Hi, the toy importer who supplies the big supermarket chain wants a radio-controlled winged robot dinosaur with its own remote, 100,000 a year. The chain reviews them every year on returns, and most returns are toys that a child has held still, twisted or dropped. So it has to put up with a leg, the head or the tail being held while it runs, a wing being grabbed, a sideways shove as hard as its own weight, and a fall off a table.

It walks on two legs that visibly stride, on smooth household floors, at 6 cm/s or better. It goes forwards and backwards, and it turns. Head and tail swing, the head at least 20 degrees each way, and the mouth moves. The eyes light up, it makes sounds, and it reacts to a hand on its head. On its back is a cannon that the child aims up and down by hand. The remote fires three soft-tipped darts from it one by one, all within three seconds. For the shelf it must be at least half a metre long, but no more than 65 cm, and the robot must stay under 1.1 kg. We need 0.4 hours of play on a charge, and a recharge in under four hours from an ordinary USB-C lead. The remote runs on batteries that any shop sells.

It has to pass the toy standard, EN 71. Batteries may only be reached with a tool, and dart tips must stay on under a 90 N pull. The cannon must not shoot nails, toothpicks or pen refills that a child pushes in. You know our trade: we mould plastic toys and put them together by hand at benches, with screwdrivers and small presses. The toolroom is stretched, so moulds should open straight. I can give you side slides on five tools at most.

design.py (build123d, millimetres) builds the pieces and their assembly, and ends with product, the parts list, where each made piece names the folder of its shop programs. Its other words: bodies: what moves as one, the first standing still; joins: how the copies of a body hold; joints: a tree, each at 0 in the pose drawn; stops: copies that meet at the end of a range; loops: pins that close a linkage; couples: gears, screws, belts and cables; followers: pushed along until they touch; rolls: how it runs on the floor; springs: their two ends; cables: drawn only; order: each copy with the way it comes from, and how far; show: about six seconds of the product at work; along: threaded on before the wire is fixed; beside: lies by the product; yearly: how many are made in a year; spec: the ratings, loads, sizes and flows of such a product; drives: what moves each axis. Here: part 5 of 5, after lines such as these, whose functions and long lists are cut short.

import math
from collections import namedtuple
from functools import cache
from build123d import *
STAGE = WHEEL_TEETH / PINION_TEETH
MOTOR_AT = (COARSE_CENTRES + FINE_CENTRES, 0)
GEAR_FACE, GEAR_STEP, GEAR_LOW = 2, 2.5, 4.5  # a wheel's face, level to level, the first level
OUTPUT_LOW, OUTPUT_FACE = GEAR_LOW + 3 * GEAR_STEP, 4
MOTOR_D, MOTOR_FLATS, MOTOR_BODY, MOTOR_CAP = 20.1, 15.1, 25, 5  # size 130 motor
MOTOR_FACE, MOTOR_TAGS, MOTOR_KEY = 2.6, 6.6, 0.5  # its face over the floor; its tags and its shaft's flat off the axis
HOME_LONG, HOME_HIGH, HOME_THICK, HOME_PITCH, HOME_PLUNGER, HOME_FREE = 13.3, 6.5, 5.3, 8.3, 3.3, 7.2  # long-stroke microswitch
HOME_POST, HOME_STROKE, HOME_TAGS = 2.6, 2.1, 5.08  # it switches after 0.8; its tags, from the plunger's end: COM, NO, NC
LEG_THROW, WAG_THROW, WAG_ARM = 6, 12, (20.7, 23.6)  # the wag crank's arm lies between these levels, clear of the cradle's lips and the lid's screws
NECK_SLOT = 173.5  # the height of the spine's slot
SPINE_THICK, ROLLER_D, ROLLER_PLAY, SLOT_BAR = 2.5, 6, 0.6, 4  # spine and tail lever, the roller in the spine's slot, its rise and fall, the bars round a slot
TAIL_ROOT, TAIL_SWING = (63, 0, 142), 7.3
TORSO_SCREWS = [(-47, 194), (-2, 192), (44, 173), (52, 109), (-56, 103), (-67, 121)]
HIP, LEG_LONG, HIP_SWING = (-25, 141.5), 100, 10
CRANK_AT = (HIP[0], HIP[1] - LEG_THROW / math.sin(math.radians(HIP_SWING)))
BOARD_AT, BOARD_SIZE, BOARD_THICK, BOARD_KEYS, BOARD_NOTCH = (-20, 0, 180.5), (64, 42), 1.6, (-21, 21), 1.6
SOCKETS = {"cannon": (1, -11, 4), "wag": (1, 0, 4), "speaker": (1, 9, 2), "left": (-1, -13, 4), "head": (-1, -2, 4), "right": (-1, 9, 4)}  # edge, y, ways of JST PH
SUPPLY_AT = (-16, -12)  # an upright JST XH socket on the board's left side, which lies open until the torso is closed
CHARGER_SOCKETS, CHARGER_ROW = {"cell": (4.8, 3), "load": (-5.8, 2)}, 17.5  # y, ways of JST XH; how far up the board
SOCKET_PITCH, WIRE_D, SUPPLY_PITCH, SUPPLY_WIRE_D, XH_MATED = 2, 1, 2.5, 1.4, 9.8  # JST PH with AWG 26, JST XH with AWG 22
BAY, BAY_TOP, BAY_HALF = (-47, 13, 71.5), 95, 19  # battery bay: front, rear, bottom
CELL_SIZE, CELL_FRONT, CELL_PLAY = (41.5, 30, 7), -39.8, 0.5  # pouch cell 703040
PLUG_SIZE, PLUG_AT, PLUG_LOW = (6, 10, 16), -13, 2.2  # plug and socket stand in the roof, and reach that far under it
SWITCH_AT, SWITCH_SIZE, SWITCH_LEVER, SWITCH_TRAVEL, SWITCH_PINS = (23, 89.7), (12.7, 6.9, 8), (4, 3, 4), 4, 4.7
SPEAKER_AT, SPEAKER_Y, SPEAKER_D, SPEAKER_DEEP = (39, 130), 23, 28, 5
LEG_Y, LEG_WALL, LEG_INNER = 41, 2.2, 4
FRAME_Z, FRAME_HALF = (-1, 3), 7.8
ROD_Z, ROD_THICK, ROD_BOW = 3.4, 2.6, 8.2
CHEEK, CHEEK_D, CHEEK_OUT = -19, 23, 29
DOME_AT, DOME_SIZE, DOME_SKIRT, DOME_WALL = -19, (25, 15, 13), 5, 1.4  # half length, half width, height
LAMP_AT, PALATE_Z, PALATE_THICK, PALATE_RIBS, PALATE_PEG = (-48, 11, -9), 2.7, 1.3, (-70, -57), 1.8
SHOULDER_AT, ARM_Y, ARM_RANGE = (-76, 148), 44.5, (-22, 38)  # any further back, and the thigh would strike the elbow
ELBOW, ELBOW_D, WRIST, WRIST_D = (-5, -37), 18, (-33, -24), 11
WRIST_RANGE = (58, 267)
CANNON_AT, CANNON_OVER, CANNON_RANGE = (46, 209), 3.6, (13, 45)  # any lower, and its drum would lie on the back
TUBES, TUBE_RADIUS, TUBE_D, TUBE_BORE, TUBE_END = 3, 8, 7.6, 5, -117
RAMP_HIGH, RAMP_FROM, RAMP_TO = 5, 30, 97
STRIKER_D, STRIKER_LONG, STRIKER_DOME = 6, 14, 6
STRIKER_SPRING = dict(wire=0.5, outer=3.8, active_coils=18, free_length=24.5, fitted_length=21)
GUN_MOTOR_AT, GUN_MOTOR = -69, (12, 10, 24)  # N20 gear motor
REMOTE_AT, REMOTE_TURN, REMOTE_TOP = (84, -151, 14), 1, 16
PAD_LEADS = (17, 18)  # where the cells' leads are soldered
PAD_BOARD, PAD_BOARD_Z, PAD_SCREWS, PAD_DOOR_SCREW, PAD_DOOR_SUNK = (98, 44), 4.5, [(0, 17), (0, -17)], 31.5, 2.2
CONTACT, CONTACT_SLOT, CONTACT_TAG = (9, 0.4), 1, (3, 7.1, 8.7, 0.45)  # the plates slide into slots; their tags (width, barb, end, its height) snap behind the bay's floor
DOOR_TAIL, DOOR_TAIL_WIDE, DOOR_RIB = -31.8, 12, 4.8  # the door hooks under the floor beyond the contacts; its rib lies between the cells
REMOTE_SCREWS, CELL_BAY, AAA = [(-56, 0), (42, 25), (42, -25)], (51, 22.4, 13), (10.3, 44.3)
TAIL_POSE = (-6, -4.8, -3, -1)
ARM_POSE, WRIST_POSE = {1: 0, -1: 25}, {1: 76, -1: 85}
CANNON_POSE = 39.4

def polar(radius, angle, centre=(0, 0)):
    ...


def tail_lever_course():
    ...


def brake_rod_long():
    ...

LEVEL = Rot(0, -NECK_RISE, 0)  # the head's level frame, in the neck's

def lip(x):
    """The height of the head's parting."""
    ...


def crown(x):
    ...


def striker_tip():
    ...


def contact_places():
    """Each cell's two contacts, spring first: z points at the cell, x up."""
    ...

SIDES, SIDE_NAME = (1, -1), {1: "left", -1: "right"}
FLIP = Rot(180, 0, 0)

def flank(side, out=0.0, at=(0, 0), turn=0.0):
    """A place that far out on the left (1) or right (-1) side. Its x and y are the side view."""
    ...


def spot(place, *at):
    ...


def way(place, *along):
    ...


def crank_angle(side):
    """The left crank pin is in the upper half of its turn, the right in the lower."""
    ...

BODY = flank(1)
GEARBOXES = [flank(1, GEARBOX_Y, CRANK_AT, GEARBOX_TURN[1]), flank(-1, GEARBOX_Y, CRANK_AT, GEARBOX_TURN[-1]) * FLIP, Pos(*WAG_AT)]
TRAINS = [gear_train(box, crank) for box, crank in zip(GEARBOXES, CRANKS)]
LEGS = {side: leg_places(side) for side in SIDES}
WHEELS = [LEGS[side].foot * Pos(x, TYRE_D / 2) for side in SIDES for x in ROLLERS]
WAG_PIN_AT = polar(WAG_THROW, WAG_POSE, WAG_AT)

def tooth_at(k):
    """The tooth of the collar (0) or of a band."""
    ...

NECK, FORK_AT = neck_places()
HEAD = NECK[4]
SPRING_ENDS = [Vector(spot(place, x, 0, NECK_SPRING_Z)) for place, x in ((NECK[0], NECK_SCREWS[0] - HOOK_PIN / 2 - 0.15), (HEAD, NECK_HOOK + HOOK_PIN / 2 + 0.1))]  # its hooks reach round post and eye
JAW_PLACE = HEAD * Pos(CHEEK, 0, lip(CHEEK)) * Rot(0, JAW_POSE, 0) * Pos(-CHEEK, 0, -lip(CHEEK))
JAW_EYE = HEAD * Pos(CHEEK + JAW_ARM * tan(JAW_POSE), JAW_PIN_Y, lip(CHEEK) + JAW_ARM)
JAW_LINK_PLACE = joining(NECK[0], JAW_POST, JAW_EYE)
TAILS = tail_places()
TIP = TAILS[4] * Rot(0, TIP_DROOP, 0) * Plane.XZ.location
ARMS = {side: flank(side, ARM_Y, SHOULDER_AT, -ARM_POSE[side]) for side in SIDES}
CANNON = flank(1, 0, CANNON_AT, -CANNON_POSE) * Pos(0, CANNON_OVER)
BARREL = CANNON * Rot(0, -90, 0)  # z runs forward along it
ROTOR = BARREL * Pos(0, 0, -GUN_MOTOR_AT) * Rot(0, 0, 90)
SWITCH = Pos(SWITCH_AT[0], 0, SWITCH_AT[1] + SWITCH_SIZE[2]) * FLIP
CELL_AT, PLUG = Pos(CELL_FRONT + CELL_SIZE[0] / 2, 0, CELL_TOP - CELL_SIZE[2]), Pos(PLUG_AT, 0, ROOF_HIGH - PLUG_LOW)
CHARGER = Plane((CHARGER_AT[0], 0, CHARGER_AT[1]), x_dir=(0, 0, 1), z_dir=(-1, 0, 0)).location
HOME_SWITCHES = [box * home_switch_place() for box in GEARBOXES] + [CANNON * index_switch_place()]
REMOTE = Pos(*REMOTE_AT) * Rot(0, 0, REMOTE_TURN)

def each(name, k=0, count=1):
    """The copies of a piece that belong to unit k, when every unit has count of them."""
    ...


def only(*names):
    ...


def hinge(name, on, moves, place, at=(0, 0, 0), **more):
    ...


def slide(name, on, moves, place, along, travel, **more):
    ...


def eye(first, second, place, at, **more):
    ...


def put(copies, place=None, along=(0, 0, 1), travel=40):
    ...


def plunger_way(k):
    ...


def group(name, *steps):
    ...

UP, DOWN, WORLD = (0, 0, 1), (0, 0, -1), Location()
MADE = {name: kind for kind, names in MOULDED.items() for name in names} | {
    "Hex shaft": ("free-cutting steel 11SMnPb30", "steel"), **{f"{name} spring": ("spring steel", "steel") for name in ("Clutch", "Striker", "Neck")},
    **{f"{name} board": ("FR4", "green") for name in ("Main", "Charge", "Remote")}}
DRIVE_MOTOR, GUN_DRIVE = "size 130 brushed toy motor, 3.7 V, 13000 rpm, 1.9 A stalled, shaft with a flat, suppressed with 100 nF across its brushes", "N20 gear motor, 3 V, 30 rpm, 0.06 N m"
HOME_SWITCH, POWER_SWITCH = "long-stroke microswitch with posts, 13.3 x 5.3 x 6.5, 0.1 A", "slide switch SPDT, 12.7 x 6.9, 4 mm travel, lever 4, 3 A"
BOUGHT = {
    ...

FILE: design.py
    "Motor shaft": {"bought": DRIVE_MOTOR, "material": "steel", "finish": "steel", "grams": 0.3},
    "Cannon motor": {"bought": GUN_DRIVE, "material": "steel", "finish": "zinc steel", "grams": 9},
    "Cannon motor shaft": {"bought": GUN_DRIVE, "material": "steel", "finish": "steel", "grams": 0.7},
    "Home switch": {"bought": HOME_SWITCH, "material": "PA6", "finish": "black plastic", "grams": 0.6},
    "Home plunger": {"bought": HOME_SWITCH, "material": "PA6", "finish": "red plastic", "grams": 0.01},
    "Power switch": {"bought": POWER_SWITCH, "material": "steel", "finish": "zinc steel", "grams": 1.5},
    "Power lever": {"bought": POWER_SWITCH, "material": "acetal (POM)", "finish": "black plastic", "grams": 0.1},
    "Cell": {"bought": "high-rate lithium polymer cell 703040, 3.7 V, 650 mAh, 20 C, with protection board and thermistor", "material": "aluminium", "finish": "aluminium", "grams": 16},
    "Cell plug": {"bought": "keyed wire-to-wire plug and panel socket, 2.5 mm pitch, 3 ways, 3 A", "material": "PA6", "finish": "white plastic", "grams": 0.9},
    "Cell pad": {"bought": "self-adhesive soft polyurethane foam pad 31 x 24 x 1.2", "material": "foam", "finish": "black rubber", "grams": 0.05},
    "Speaker": {"bought": "speaker 28 mm, 8 ohm, 0.5 W", "material": "steel", "finish": "zinc steel", "grams": 5},
    "Touch foil": {"bought": "self-adhesive copper foil 24 x 8", "material": "copper", "finish": "copper", "grams": 0.1},
    "Spring contact": {"bought": "AAA battery contact plate 9 x 9 with barbed solder tag and conical spring", "material": "steel", "finish": "nickel", "grams": 0.5},
    "Button contact": {"bought": "AAA battery contact plate 9 x 9 with barbed solder tag", "material": "steel", "finish": "nickel", "grams": 0.3},
}

bodies, joins, joints, loops, couples, followers, stops, drives, springs, order = {"torso": []}, [], [], [], [], [], [], [], [], []

# the three gearboxes
joins.append(only("Wag nut", "Wag crank") + ["press"])
order.append(group("wag crank", put(only("Wag crank")), put(only("Wag nut"), WORLD, DOWN)))
for k, (name, box, train) in enumerate(zip(("left", "right", "wag"), GEARBOXES, TRAINS)):
    case, shaft, cam, switch, plunger, motor_copy, spindle, pinion_copy, wheel, final = (f"{piece}-{k + 1}" for piece in (
        "Gear case", "Hex shaft", "Home cam", "Home switch", "Home plunger", "Motor", "Motor shaft", "Motor pinion", "Output wheel", "Final gear"))
    crank, (first, second), pins = f"Leg crank-{k + 1}" if k < 2 else "Wag crank-1", each("Reduction gear", k, 2), each("Gear pin", k, 2)
    bodies[f"{name} crank"] = [shaft, cam, wheel, crank, *each("Clutch disc", k), *each("Clutch spring", k), *(each("Crank screw", k) if k < 2 else only("Wag pin", "Wag nut"))]
    facing = FLIP if name == "right" else WORLD  # both legs step forward on a positive turn
    joints.append(hinge(f"{name} crank", "torso", f"{name} crank", train[0] * Pos(0, 0, OUTPUT_LOW) * facing))
    driven, driven_copy = f"{name} crank", wheel
    for stage, copies, place in zip(("gear 3", "gear 2", "gear 1", "motor"), ([final], [second], [first], [pinion_copy, spindle]), train[1:]):
        bodies[f"{name} {stage}"] = copies
        joints.append(hinge(f"{name} {stage}", "torso", f"{name} {stage}", place * Pos(0, 0, GEAR_LOW) * facing))
        couples.append({"follows": f"{name} {stage}", "drive": driven, "ratio": -STAGE, "between": [copies[0], driven_copy]})
        driven, driven_copy = f"{name} {stage}", copies[0]
    bodies[f"{name} home"] = [plunger]
    joints.append(slide(f"{name} home", "torso", f"{name} home", *plunger_way(k)))
    followers.append({"joint": f"{name} home", "between": [plunger, cam], "toward": -1})
    drives.append({"joint": f"{name} crank", "by": [motor_copy, spindle], "rated": 0.07, "peak": 0.18, "speed": 360})  # 150:1; the bridge's limit of 1 A and the clutch set the peak
    joins += [[pinion_copy, spindle, "press"], [cam, shaft, "press"], [crank, shaft, "press"], [switch, case, "glue"]]
    order += [group(f"{name} motor", put([motor_copy, spindle]), put([pinion_copy], box)), group(f"{name} shaft", put([shaft]), put([cam], box, DOWN)),
              group(f"{name} gearbox", put([case]), put(pins, box), put([f"@{name} motor"], box, travel=50), put([f"@{name} shaft"], box), put([first], box), put([second], box), put(each("Clutch spring", k), box),
                    put(each("Clutch disc", k), box), put([final], box), put([wheel], box), put(each("Gear lid", k), box), put(each("Lid screw", k, 3), box), put([crank if k < 2 else "@wag crank"], box), put([switch, plunger], box, DOWN))]

# legs and arms
for k, side in enumerate(SIDES):
    name, leg, arm, out, inward = SIDE_NAME[side], LEGS[side], ARMS[side], (0, 0, side), (0, 0, -side)
    own = lambda *pieces: only(*(f"{name.title()} {piece}" for piece in pieces))
    frame = own("leg frame")[0]
    link, rod_copy, lever, claws, hand_copy, ring, hand_ring = (f"{piece}-{k + 1}" for piece in ("Parallel link", "Brake rod", "Brake lever", "Toe claws", "Hand", "Shoulder ring", "Wrist ring"))
    bodies |= {f"{name} leg": [frame, *own("thigh outer", "thigh inner", "thigh panel", "hip cover"), *each("Thigh screw", k, 3)], f"{name} link": [link], f"{name} rod": [rod_copy], f"{name} brake": [lever],
               f"{name} foot": [*own("foot outer", "foot inner"), claws, *each("Heel spur", k), *each("Foot screw", k, 2), *each("Axle", k, 2)],
               f"{name} arm": [*own("arm outer", "arm inner"), *each("Arm screw", k, 2), *each("Shoulder screw", k), hand_ring], f"{name} hand": [hand_copy]}
    crank_pin = flank(side, LEG_Y + sum(FRAME_Z) / 2, polar(LEG_THROW, crank_angle(side), CRANK_AT))
    joints += [hinge(f"{name} hip", "torso", f"{name} leg", leg.thigh), hinge(f"{name} link", "torso", f"{name} link", leg.link), hinge(f"{name} ankle", f"{name} leg", f"{name} foot", leg.thigh, (0, -LEG_LONG, 0)),
               hinge(f"{name} rod", f"{name} crank", f"{name} rod", leg.rod), hinge(f"{name} brake", f"{name} foot", f"{name} brake", leg.brake)]
    loops += [eye(f"{name} leg", f"{name} crank", crank_pin, (0, 0, 0), type="slot", along=way(leg.thigh, 0, 1, 0)), eye(f"{name} link", f"{name} foot", leg.link, (0, -LEG_LONG, 2)),
              eye(f"{name} rod", f"{name} brake", leg.rod, (0, -brake_rod_long(), ROD_THICK / 2))]
    for n, end in enumerate(("front", "rear"), 2 * k):
        bodies[f"{name} {end} roller"] = each("Roller", n) + each("Tyre", n)
        joints.append(hinge(f"{name} {end} roller", f"{name} foot", f"{name} {end} roller", WHEELS[n]))
        joins.append([*each("Tyre", n), *each("Roller", n), "press"])
        order.append(group(f"{name} {end} roller", put(each("Roller", n)), put(each("Tyre", n), BODY, DOWN)))
    joins += [[*own(cover, "thigh outer"), "snap"] for cover in ("thigh panel", "hip cover")]
    swing, wrist = [ARM_POSE[side] - a for a in ARM_RANGE[::-1]], [a - ARM_POSE[side] - WRIST_POSE[side] for a in WRIST_RANGE]
    joints += [hinge(f"{name} shoulder", "torso", f"{name} arm", arm, range=swing, holds_by=[ring, *own("arm inner")]),
               hinge(f"{name} wrist", f"{name} arm", f"{name} hand", arm, (*WRIST, 0), range=wrist, holds_by=[hand_ring, hand_copy])]
    stops += [{"joint": f"{name} shoulder", "at": at, "between": [*own("arm inner"), f"Torso {name}-1"]} for at in swing]
    order += [group(f"{name} brake", put([lever]), put([rod_copy], BODY, out)),
              group(f"{name} leg", put(own("foot outer")), put([f"@{name} brake"], BODY, inward), put(each("Axle", k, 2), BODY, inward), put([f"@{name} front roller"], BODY, inward),
                    put([f"@{name} rear roller"], BODY, inward), put([frame, link], BODY, inward), put([claws, *each("Heel spur", k)], BODY, inward), put(own("foot inner"), BODY, inward),
                    put(each("Foot screw", k, 2), BODY, inward), put(own("thigh inner"), BODY, inward)),
              group(f"{name} arm", put(own("arm inner")), put([hand_copy], BODY, out), put([hand_ring], BODY, out), put(own("arm outer"), BODY, out), put(each("Arm screw", 2 * k), BODY, out), put(each("Arm screw", 2 * k + 1), BODY, inward),
                    put([ring], BODY, inward)),
              group(f"{name} side", put([f"Torso {name}-1"]), put([f"@{name} arm"], BODY, out), put(each("Shoulder screw", k), BODY, inward), put([f"@{name} gearbox"], BODY, inward, 90),
                    put(each("Gearbox screw", k, 2), BODY, inward, 70))]

# neck, head and tail, all worked by the wag crank
halves = lambda name: only(f"{name} upper", f"{name} lower")
NECK_BODIES = ["torso", "neck 1", "neck 2", "neck 3", "head"]
ON_SKULL = only("Palate", "Touch dome", "Touch foil", "Left eye strip", "Right eye strip") + each("Eye lamp", 0, 2)
bodies |= {f"neck {k}": halves(f"Neck band {k}") + each("Neck screw", k, 2) + (each("Vertebra", k - 1) if k > 1 else only("Neck spine")) for k in (1, 2, 3)}
bodies |= {"head": only("Skull", "Throat", "Crest", "Head fork") + ON_SKULL + each("Neck screw", 4, 2), "jaw": only("Jaw"), "jaw link": only("Jaw link"), "fork roller": only("Fork roller")}
joins += [[copy, "Touch dome-1" if copy == "Touch foil-1" else "Skull-1", "glue"] for copy in ON_SKULL] + [only("Crest", "Skull") + ["snap"]]
joints += [hinge(NECK_BODIES[k], NECK_BODIES[k - 1], NECK_BODIES[k], NECK[k]) for k in range(1, 5)]
joints += [slide("fork roller", "wag crank", "fork roller", Pos(FORK_AT), UP, [NECK_SLOT - FORK_AT.Z + s * ROLLER_PLAY for s in (-1, 1)]), hinge("jaw link", "neck 3", "jaw link", JAW_LINK_PLACE), hinge("jaw", "head", "jaw", HEAD * Pos(CHEEK, 0, lip(CHEEK)) * Rot(90, 0, 0))]
loops += [eye("neck 1", "fork roller", Pos(FORK_AT), (0, 0, 0), type="slot", along=way(NECK[1] * LEVEL, 1, 0, 0))]
loops += [eye(NECK_BODIES[k + 2], NECK_BODIES[k], NECK[k], tooth_at(k), type="slot", along=way(NECK[k + 2], 1, 0, 0)) for k in range(3)]
loops += [eye("jaw", "jaw link", JAW_EYE * Rot(90, 0, 0), (0, 0, 0), type="slot", along=way(JAW_PLACE, *UP))]  # the pin rocks and slides in a round eye
springs.append({"copy": "Neck spring-1", "from": ["torso", [round(v, 4) for v in SPRING_ENDS[0]]], "to": ["head", [round(v, 4) for v in SPRING_ENDS[1]]]})
TAIL_SCREW_COPIES = [each("Tail screw", 0, 2), *(each("Tail screw", n) for n in (2, 3, 4))]
bodies |= {f"tail {k + 1}": halves(f"Tail {k + 1}") + TAIL_SCREW_COPIES[k] + only("Tail lever") * (k == 0) for k in range(4)} | {"tail 5": only("Tail collar left", "Tail collar right", "Tail cone")}
joints += [hinge("tail 1", "torso", "tail 1", TAILS[0])]
joints += [hinge(f"tail {k + 1}", f"tail {k}", f"tail {k + 1}", TAILS[k], range=[-TAIL_SWING - turn, TAIL_SWING - turn]) for k, turn in enumerate(TAIL_POSE, 1)]
loops += [eye("tail 1", "wag crank", Pos(*WAG_PIN_AT, TAIL_ROOT[2] + tail_lever_course()[0][1]), (0, 0, 0), type="slot", along=way(TAILS[0], 1, 0, 0))]
joins += [only("Tail collar left", "Tail collar right") + ["glue"]]
AHEAD = (-1, 0, 0)
close_band = lambda k: [put(only(f"Neck band {k} upper"), NECK[k], travel=50), put(only(f"Neck band {k} lower"), NECK[k], DOWN, 50), put(each("Neck screw", k, 2), NECK[k], DOWN)]
close_tail = lambda k: [put(only(f"Tail {k + 1} upper"), WORLD, travel=50), *[put(only("Tail lever"), WORLD, DOWN)] * (k == 0),
                        {"put": only(f"Tail {k + 1} lower"), "path": [[0, 0, -3], way(TAILS[k], -30, 0, -40)]}, put(TAIL_SCREW_COPIES[k], WORLD, DOWN)]
order += [group("dome", put(only("Touch dome")), put(only("Touch foil"), HEAD * LEVEL, DOWN)),
          group("skull", put(only("Skull")), put(each("Eye lamp", 0, 2), HEAD, DOWN, 50), put(only("Palate"), HEAD, DOWN, 50), put(only("Left eye strip"), HEAD, (0, -1, 0)), put(only("Right eye strip"), HEAD, (0, 1, 0)),
                put(only("Crest"), HEAD * LEVEL), put(["@dome"], HEAD * LEVEL)),
          # the neck grows from the collar, each band screwed shut before the next; the spring is drawn out to the head fork, and pulls that into its place
          group("neck", put(only("Neck collar lower")), put(only("Neck spring"), NECK[0]), put(each("Vertebra", 0), NECK[0]), put(only("Neck spine"), NECK[0]), put(only("Neck collar upper"), NECK[0], travel=60),
                put(each("Neck screw", 0, 2), NECK[0], DOWN), *close_band(1), put(each("Vertebra", 1), NECK[2], AHEAD), *close_band(2), put(each("Vertebra", 2), NECK[3], AHEAD), put(only("Jaw link"), NECK[3]), *close_band(3),
                put(only("Head fork"), HEAD, AHEAD, 50), put(["@skull"], HEAD, travel=70), put(only("Jaw"), JAW_PLACE, DOWN, 50), put(only("Throat"), HEAD, DOWN, 50), put(each("Neck screw", 4, 2), HEAD, DOWN)),
          group("tail", put(only("Tail collar right")), put(only("Tail cone"), TIP), put(only("Tail collar left"), TIP), *(step for k in (3, 2, 1, 0) for step in close_tail(k)))]

# the cannon
ELEVATION = [e - CANNON_POSE for e in CANNON_RANGE]
bodies |= {"cannon": only("Cannon left", "Cannon right", "Cannon nose", "Muzzle", "Cannon motor") + each("Home switch", 3) + each("Cannon screw", 0, 4) + each("Trunnion screw", 0, 2),
           "rotor": only("Cannon motor shaft", "Striker rotor"), "striker": only("Striker"), "cannon home": each("Home plunger", 3), "power lever": only("Power lever")}
joins += [only("Striker rotor", "Cannon motor shaft") + ["press"], *(only("Cannon nose", half) + ["snap"] for half in ("Cannon left", "Cannon right"))]
joints += [hinge("cannon", "torso", "cannon", flank(1, 0, CANNON_AT) * FLIP, range=ELEVATION, holds_by=only("Trunnion ring", "Cannon left")), hinge("rotor", "cannon", "rotor", ROTOR),
           slide("striker", "rotor", "striker", ROTOR * Pos(TUBE_RADIUS, 0, striker_tip() - STRIKER_LONG / 2), UP, [-RAMP_HIGH - 0.2, 0]), slide("cannon home", "cannon", "cannon home", *plunger_way(3)),
           slide("power", "torso", "power lever", SWITCH * Pos(0, 0, SWITCH_SIZE[2]), (1, 0, 0), [0, SWITCH_TRAVEL])]
stops += [{"joint": "cannon", "at": at, "between": only("Cannon left", "Torso left")} for at in ELEVATION] + [{"joint": "power", "at": at, "between": only("Power lever", "Power switch")} for at in (0, SWITCH_TRAVEL)]
followers += [{"joint": "striker", "between": only("Striker", "Muzzle"), "toward": 1}, {"joint": "cannon home", "between": each("Home plunger", 3) + only("Striker rotor"), "toward": -1}]
springs.append({"copy": "Striker spring-1", "from": ["rotor", spot(ROTOR, TUBE_RADIUS, 0, striker_tip() - 2 - STRIKER_SPRING["fitted_length"])], "to": ["striker", spot(ROTOR, TUBE_RADIUS, 0, striker_tip() - 2)]})
drives.append({"joint": "rotor", "by": only("Cannon motor", "Cannon motor shaft"), "rated": 0.06, "peak": 0.15, "speed": 180})
order += [group("striker", put(only("Cannon motor", "Cannon motor shaft")), *(put(only(piece), BARREL) for piece in ("Striker rotor", "Striker spring", "Striker", "Muzzle"))),
          group("cannon", put(only("Cannon right")), put(each("Home switch", 3) + each("Home plunger", 3), BODY), put(["@striker"], BODY), put(only("Cannon left"), BODY), put(each("Cannon screw", 0, 4), BODY),
                put(only("Cannon nose"), BARREL), put(each("Trunnion ring", 0), BODY), put(each("Trunnion ring", 1), BODY, DOWN))]
for k in range(TUBES):
    joins.append(each("Dart cup", k) + each("Dart", k) + ["overmould"])
    order.append(group(f"dart {k + 1}", put(each("Dart", k)), {"put": each("Dart cup", k), "in_place": "poured"}))  # in the cup's mould

# closing the torso, hanging the legs on it, and the remote
joins += [only("Speaker", "Torso right") + ["glue"], only("Left wing", "Torso left") + ["snap"], only("Right wing", "Torso right") + ["snap"], only("Cell pad", "Cell") + ["glue"]]
# the right half lies on its side and takes one unit after the other; the wag pin then ties gearbox, tail and neck together
order += [put(["@right side"]), put(only("Speaker"), BODY, travel=70), put(["@wag gearbox"], BODY, travel=80), put(["@tail"], BODY, travel=110), put(["@neck"], BODY, travel=110), put(only("Fork roller"), WORLD),
          put(only("Wag pin"), WORLD), put(only("Power switch", "Power lever"), BODY, travel=60), put(only("Charge board", "Cell plug", "Door nut"), BODY, travel=60), put(only("Main board"), BODY, travel=80),
          put(["@cannon"], BODY, travel=80), put(["@left side"], BODY, travel=110), put(each("Torso screw", 0, len(TORSO_SCREWS)), BODY, travel=60)]
for k, side in enumerate(SIDES):
    name, out = SIDE_NAME[side], (0, 0, side)
    order += [put(each("Trunnion screw", k), BODY, out), put([f"@{name} leg"], BODY, out, 60), put(each("Hip screw", k) + each("Link screw", k) + each("Crank screw", k), BODY, out), put(only(f"{name.title()} thigh outer"), BODY, out),
              put(each("Thigh screw", k, 3), BODY, out), put(only(f"{name.title()} thigh panel", f"{name.title()} hip cover"), BODY, out), put(only(f"{name.title()} wing"), BODY, out)]
joins += [only(f"{door} washer", f"{door} screw") + ["press"] for door in ("Door", "Remote door")]

order += [group("cell", put(only("Cell")), put(only("Cell pad"), WORLD)), put(["@cell"], WORLD, DOWN, 25), group("door", put(only("Battery door")), put(only("Door washer"), WORLD)),
          {"put": ["@door"], "turn": {"at": [BAY[0] + 4.2, 0, BAY[2]], "axis": [0, 1, 0], "angle": 12}, "path": [[2.4, 0, -0.5], [0, 0, -20]]}, put(only("Door screw"), WORLD, DOWN, 20)]
CONTACTS = each("Spring contact", 0, 2) + each("Button contact", 0, 2)
joins += [[copy, "Remote bottom-1", "snap"] for copy in CONTACTS] + [only("Remote door nut", "Remote bottom") + ["press"]]
order += [group("remote door", put(only("Remote door")), put(only("Remote door washer"), REMOTE)),
          group("remote bottom", put(only("Remote bottom")), put(only("Remote door nut"), REMOTE), put(CONTACTS, REMOTE, DOWN)),
          group("remote", put(only("Remote top")), *(put(copies, REMOTE, DOWN) for copies in (only("Key mat"), only("Remote board"), each("Remote board screw", 0, 2), ["@remote bottom"], each("Remote screw", 0, 3), each("AAA cell", 0, 2))),
                {"put": ["@remote door"], "turn": {"at": spot(REMOTE, DOOR_TAIL, 0, -REMOTE_AT[2]), "axis": way(REMOTE, 0, 1, 0), "angle": 12}, "path": [way(REMOTE, 2, 0, -0.4), [0, 0, -30]]},
                put(only("Remote door screw"), REMOTE, DOWN)), put(["@remote"], WORLD), *({"put": [f"@dart {k + 1}"], "from": [0, 1, 0], "travel": 60} for k in range(TUBES))]


def wire(colour, *stations, d=WIRE_D):
    """A lead through places on the torso, or (body, place) on another body."""
    stations = [s if isinstance(s[0], str) else ("torso", s) for s in stations]
    points = [Vector(*at) for _, at in stations]
    ways = [((p - a).normalized() if p != a else Vector()) + ((b - p).normalized() if p != b else Vector()) for a, p, b in zip(points[:1] + points, points, points[1:] + points[-1:])]
    return {"d": d, "finish": f"{colour} plastic", "through": [[body, [round(v, 2) for v in p], [round(v, 3) for v in w.normalized()]] for (body, _), p, w in zip(stations, points, ways)]}


def from_socket(name, pole):
    edge, y, ways = SOCKETS[name]
    return [(BOARD_AT[0] + edge * (BOARD_SIZE[0] / 2 + out), y - edge * SOCKET_PITCH * ((ways - 1) / 2 - pole), BOARD_AT[2] + BOARD_THICK + 2.4) for out in (0, 2)]


def beside(route, n, d=WIRE_D):
    """The n-th wire of a loom."""
    return [(x + (n % 2 - 0.5) * 1.1 * d, y + (n // 2 - 0.5) * 1.1 * d, z) for x, y, z in route]


def onto(place, at, along, body="torso"):
    """The last two stations of a lead that comes to a terminal."""
    return [(body, spot(place, *(Vector(at) + Vector(along) * reach))) for reach in (2, 0)]


def upright_socket(place, at, ways, pole):
    """The last two stations of a lead that comes to an XH plug on a board. Its poles lie along y."""
    return onto(place, (at[0], at[1] + SUPPLY_PITCH * (pole - (ways - 1) / 2), BOARD_THICK + XH_MATED), UP)


# Rails: the cell (3.7 V) and its thermistor reach the charge board through the cell plug. There USB-C (5 V) charges it with 0.25 A, between 0 and 45 C, in about 3 hours.
# A resettable fuse (it holds 1.6 A and trips at 2.8) feeds the power switch and socket J1 of the main board: VBAT, 1.5 A at play, 2.8 A for a moment. Plugs, leads and switch bear 3 A.
# VBAT feeds both AT8833 bridges and, through a choke, the sound amplifier (0.3 A) and the eye lamps (2 x 10 mA). Sense resistors limit each drive motor to 1 A (it runs on 0.35) and the cannon's to 0.35 A.
# A regulator makes 3.0 V (35 mA) for controller, radio, sound memory and touch sensor. The controller starts one motor at a time, stops one whose home switch is late, and all at 3.3 V.
# Cannon motor: U4 A, J2.1-2. Wag motor: U4 B, J3.1-2. Left motor: U5 B, J5.1-2. Right motor: U5 A, J7.1-2. Each home switch: COM and NO on pins 3-4 of its motor's socket, to an input.
SERVICE_LOOP = [(-60, -15, 180), (-64, -17, 165), (-72, -14, 150), (-76, -4, 139), (-74, 8, 133), (-68, 10, 141), (-66, 0, 148), (-62, -13, 146)]  # the left half is plugged in while it stands 110 off
LOOMS = {  # from the socket to where the motor's pair and the home switch's pair part; then each pair's own way
    "left": (SERVICE_LOOP + [(-58, -24, 135), (-58, -24, 128), (-57, -20, 119), (-50, -5, 113)], [(-38, 0, 115), (-15, -1, 125), (2, 13, 123), (2, 21, 119)], [(-42, -3, 101), (-38, -4, 91)]),
    "right": ([(-58, 13, 180), (-55, 24, 167), (-55, 24, 160), (-56, 20, 151), (-57, 4, 146)], [(-54, -14, 144), (-48, -22, 139)], [(-58, 3, 133), (-55, 3, 118), (-48, 4, 101)]),
    "wag": ([(20, 5, 182), (21, 18, 175), (20, 25.5, 165), (20, 25.5, 157), (20, 25.5, 137)], [(18, 21, 124), (19, 13, 115)], [(12, 18, 130), (4, -12, 132), (0, -21, 137)]),
}
cables = []
for box, switch, (name, (shared, to_motor, to_switch)) in zip(GEARBOXES, HOME_SWITCHES, LOOMS.items()):
    for n, (colour, s) in enumerate((("red", -1), ("blue", 1))):
        cables.append(wire(colour, *from_socket(name, n), *beside(shared + to_motor, n), *onto(box, (MOTOR_AT[0], s * MOTOR_TAGS, MOTOR_FACE - MOTOR_BODY - 3), DOWN)))
        cables.append(wire("yellow", *from_socket(name, n + 2), *beside(shared + to_switch, n + 2), *onto(switch, (HOME_TAGS * (n == 0), -5, HOME_THICK / 2), (0, -1, 0))))
charger_pin = lambda name, pole: upright_socket(CHARGER, (CHARGER_ROW, CHARGER_SOCKETS[name][0]), CHARGER_SOCKETS[name][1], pole)
for pole, colour in enumerate(("red", "white", "black")):
    y = SUPPLY_PITCH * (pole - 1)
    slack = [(-0.8, 0, 85.4 + 0.6 * y), (-1.2, -11, 85.4 + 0.6 * y), (-5.5, -11, 85.4 + 0.6 * y), (-6.5, y - 2.5, 85.4 + 0.6 * y), (-10, y, 84.2)]
    cables.append(wire(colour, *onto(CELL_AT, (CELL_SIZE[0] / 2 - 2.3, y + 9, CELL_SIZE[2] - 0.7), UP)[::-1], *slack, *onto(PLUG, (0, y, 0), DOWN), d=SUPPLY_WIRE_D))
    cables.append(wire(colour, *onto(PLUG, (0, y, PLUG_SIZE[2]), UP)[::-1], (-11, y, 116), (2, y, 121.5), (15, y - 1, 118), *charger_pin("cell", pole), d=SUPPLY_WIRE_D))
TO_BOARD = [(25, 8, 108), (24, 20, 118), (20, 22.9, 130), (20, 22.9, 137), (20, 22.9, 157), (14, 24, 170), (7, 24, 181), (4.5, 19.5, 185.6), (-3, 14, 186.4), (-16, 3, 190), (-30, -8, 195.3)]
cables += [wire("red", *charger_pin("load", 0)[::-1], (23, -5, 108), *onto(SWITCH, (0, 0, -3.2), DOWN), d=SUPPLY_WIRE_D),
           wire("red", *onto(SWITCH, (SWITCH_PINS, 0, -3.2), DOWN)[::-1], *beside(TO_BOARD, 0, SUPPLY_WIRE_D), *upright_socket(Pos(*BOARD_AT), SUPPLY_AT, 2, 0), d=SUPPLY_WIRE_D),
           wire("black", *charger_pin("load", 1)[::-1], (24, -1, 110), *beside(TO_BOARD, 1, SUPPLY_WIRE_D), *upright_socket(Pos(*BOARD_AT), SUPPLY_AT, 2, 1), d=SUPPLY_WIRE_D)]
for n, s in enumerate(SIDES):
    for pole, lift, colour, inner, end in ((n, -0.55, ("red", "blue")[n], [(-31, 6 * s - 1), (-37, 7 * s - 1)], onto(ROTOR, (4 * s, 0, -GUN_MOTOR[2] - 3), DOWN, "cannon")),
                                           (n + 2, 0.55, "yellow", [(-31, 6), (-42, 11), (-50, 12)], onto(HOME_SWITCHES[3], (HOME_TAGS * (n == 0), -5, HOME_THICK / 2), (0, -1, 0), "cannon"))):
        in_cannon = [("cannon", spot(CANNON, x + lift * (y < -1), y + lift * (y > -1), 0.55 * s)) for x, y in ((-9, -23), (-7.2, -16), (-9, -6), (-17, -0.5), (-25, -0.5), *inner)]
        cables.append(wire(colour, *from_socket("cannon", pole), *beside([(26, -3, 181), (35, 0, 179), (39.3, 0, 185), (39, 0, 191)], (pole // 2) + 2 * n), *in_cannon, *end))
    cables.append(wire("white", *from_socket("speaker", n), *beside([(21, 12, 181), (27, 20, 170), (35, 19, 150)], n), *onto(flank(-1, SPEAKER_Y, SPEAKER_AT), (3 * s, 9, 3.1), UP)))
lamp_tag = lambda side, s: onto(HEAD * Pos(LAMP_AT[0], -side * LAMP_AT[1], LAMP_AT[2]) * Rot(90 * side, 0, 0), (1.27 * s, 0, -4), DOWN, "head")
to_foil = onto(HEAD * LEVEL, (-10.1, 0, crown(DOME_AT)), way(LEVEL.inverse(), 0, 0, -2), "head") + onto(HEAD * LEVEL, (DOME_AT, 0, crown(DOME_AT) + DOME_SIZE[2] - DOME_WALL - 0.12), (0.5, 0, -1.5), "head")
for n, end in enumerate((lamp_tag(1, 1), lamp_tag(1, -1), lamp_tag(-1, -1), to_foil)):
    in_neck = [(body, spot(place, 8 * (body == "torso"), 1.65 - 1.1 * n, 10)) for body, place in zip(NECK_BODIES, NECK)]
    in_head = [(-34, 1.1 * n - 1.1, 1.5), (-44, 1.1 * n - 1.1, -3.5)] if n < 3 else [(-15, 0, 8.5)]
    in_neck[1] = ("neck 1", spot(NECK[1], -10, 1.65 - 1.1 * n, 9))
    cables.append(wire(("red", "black", "black", "green")[n], *from_socket("head", n), *in_neck, *(("head", spot(HEAD, *at)) for at in in_head), *end))
cables.append(wire("red", *lamp_tag(1, 1)[::-1], *lamp_tag(-1, 1)))
(near_spring, near_button), (far_spring, far_button) = ([REMOTE * place for place in pair] for pair in contact_places())
from_tag = lambda plate: onto(plate, (CONTACT_TAG[2] - 0.7, 0, CONTACT[1]), UP)[::-1]
for colour, plate, s in (("black", near_spring, -1), ("red", far_button, 1)):
    cables.append(wire(colour, *from_tag(plate), spot(REMOTE, CELL_BAY[0] / 2 - 6, s * 9, 2), spot(REMOTE, PAD_LEADS[0], s * (PAD_LEADS[1] - 3), 2), spot(REMOTE, PAD_LEADS[0], s * PAD_LEADS[1], PAD_BOARD_Z)))
cables.append(wire("red", *from_tag(near_button), spot(REMOTE, 6 - CELL_BAY[0] / 2, 0, 1.4), *from_tag(far_spring)[::-1]))

product = {
    "name": "Radio-controlled walking robot dinosaur, toy",
    "yearly": 100000,
    "pieces": {name: {"folder": name.lower().replace(" ", "_"), "material": material, "finish": finish} for name, (material, finish) in MADE.items()} | BOUGHT,
    "bodies": bodies,
    "joins": joins,
    "joints": joints,
    "loops": loops,
    "couples": couples,
    "followers": followers,
    "stops": stops,
    "springs": springs,
    "drives": drives,
    "rolls": {"along": [-1, 0, 0], "wheels": [[f"{SIDE_NAME[side]} {end} roller", f"Tyre-{2 * k + n + 1}"] for k, side in enumerate(SIDES) for n, end in enumerate(("front", "rear"))]},
    "cables": cables,
    "order": order,
    "beside": only("Remote bottom") + each("Dart", 0, TUBES) + each("Dart cup", 0, TUBES),
    "show": [
        {"move": {"left crank": 720, "right crank": 720, "wag crank": 360, "roll": 140}, "seconds": 2.5, "steady": True},
        {"light": True, "move": {"wag crank": 720, "cannon": -20, "left shoulder": -25, "right shoulder": 25, "left wrist": 120, "right wrist": 110}, "seconds": 1.5},
        {"move": {"rotor": 360, "wag crank": 1080, "left crank": 1080, "right crank": 1080, "roll": 210}, "seconds": 2, "steady": True},
    ],
    "spec": {"grams": 900, "volts": 3.7, "run_hours": 0.4},
}
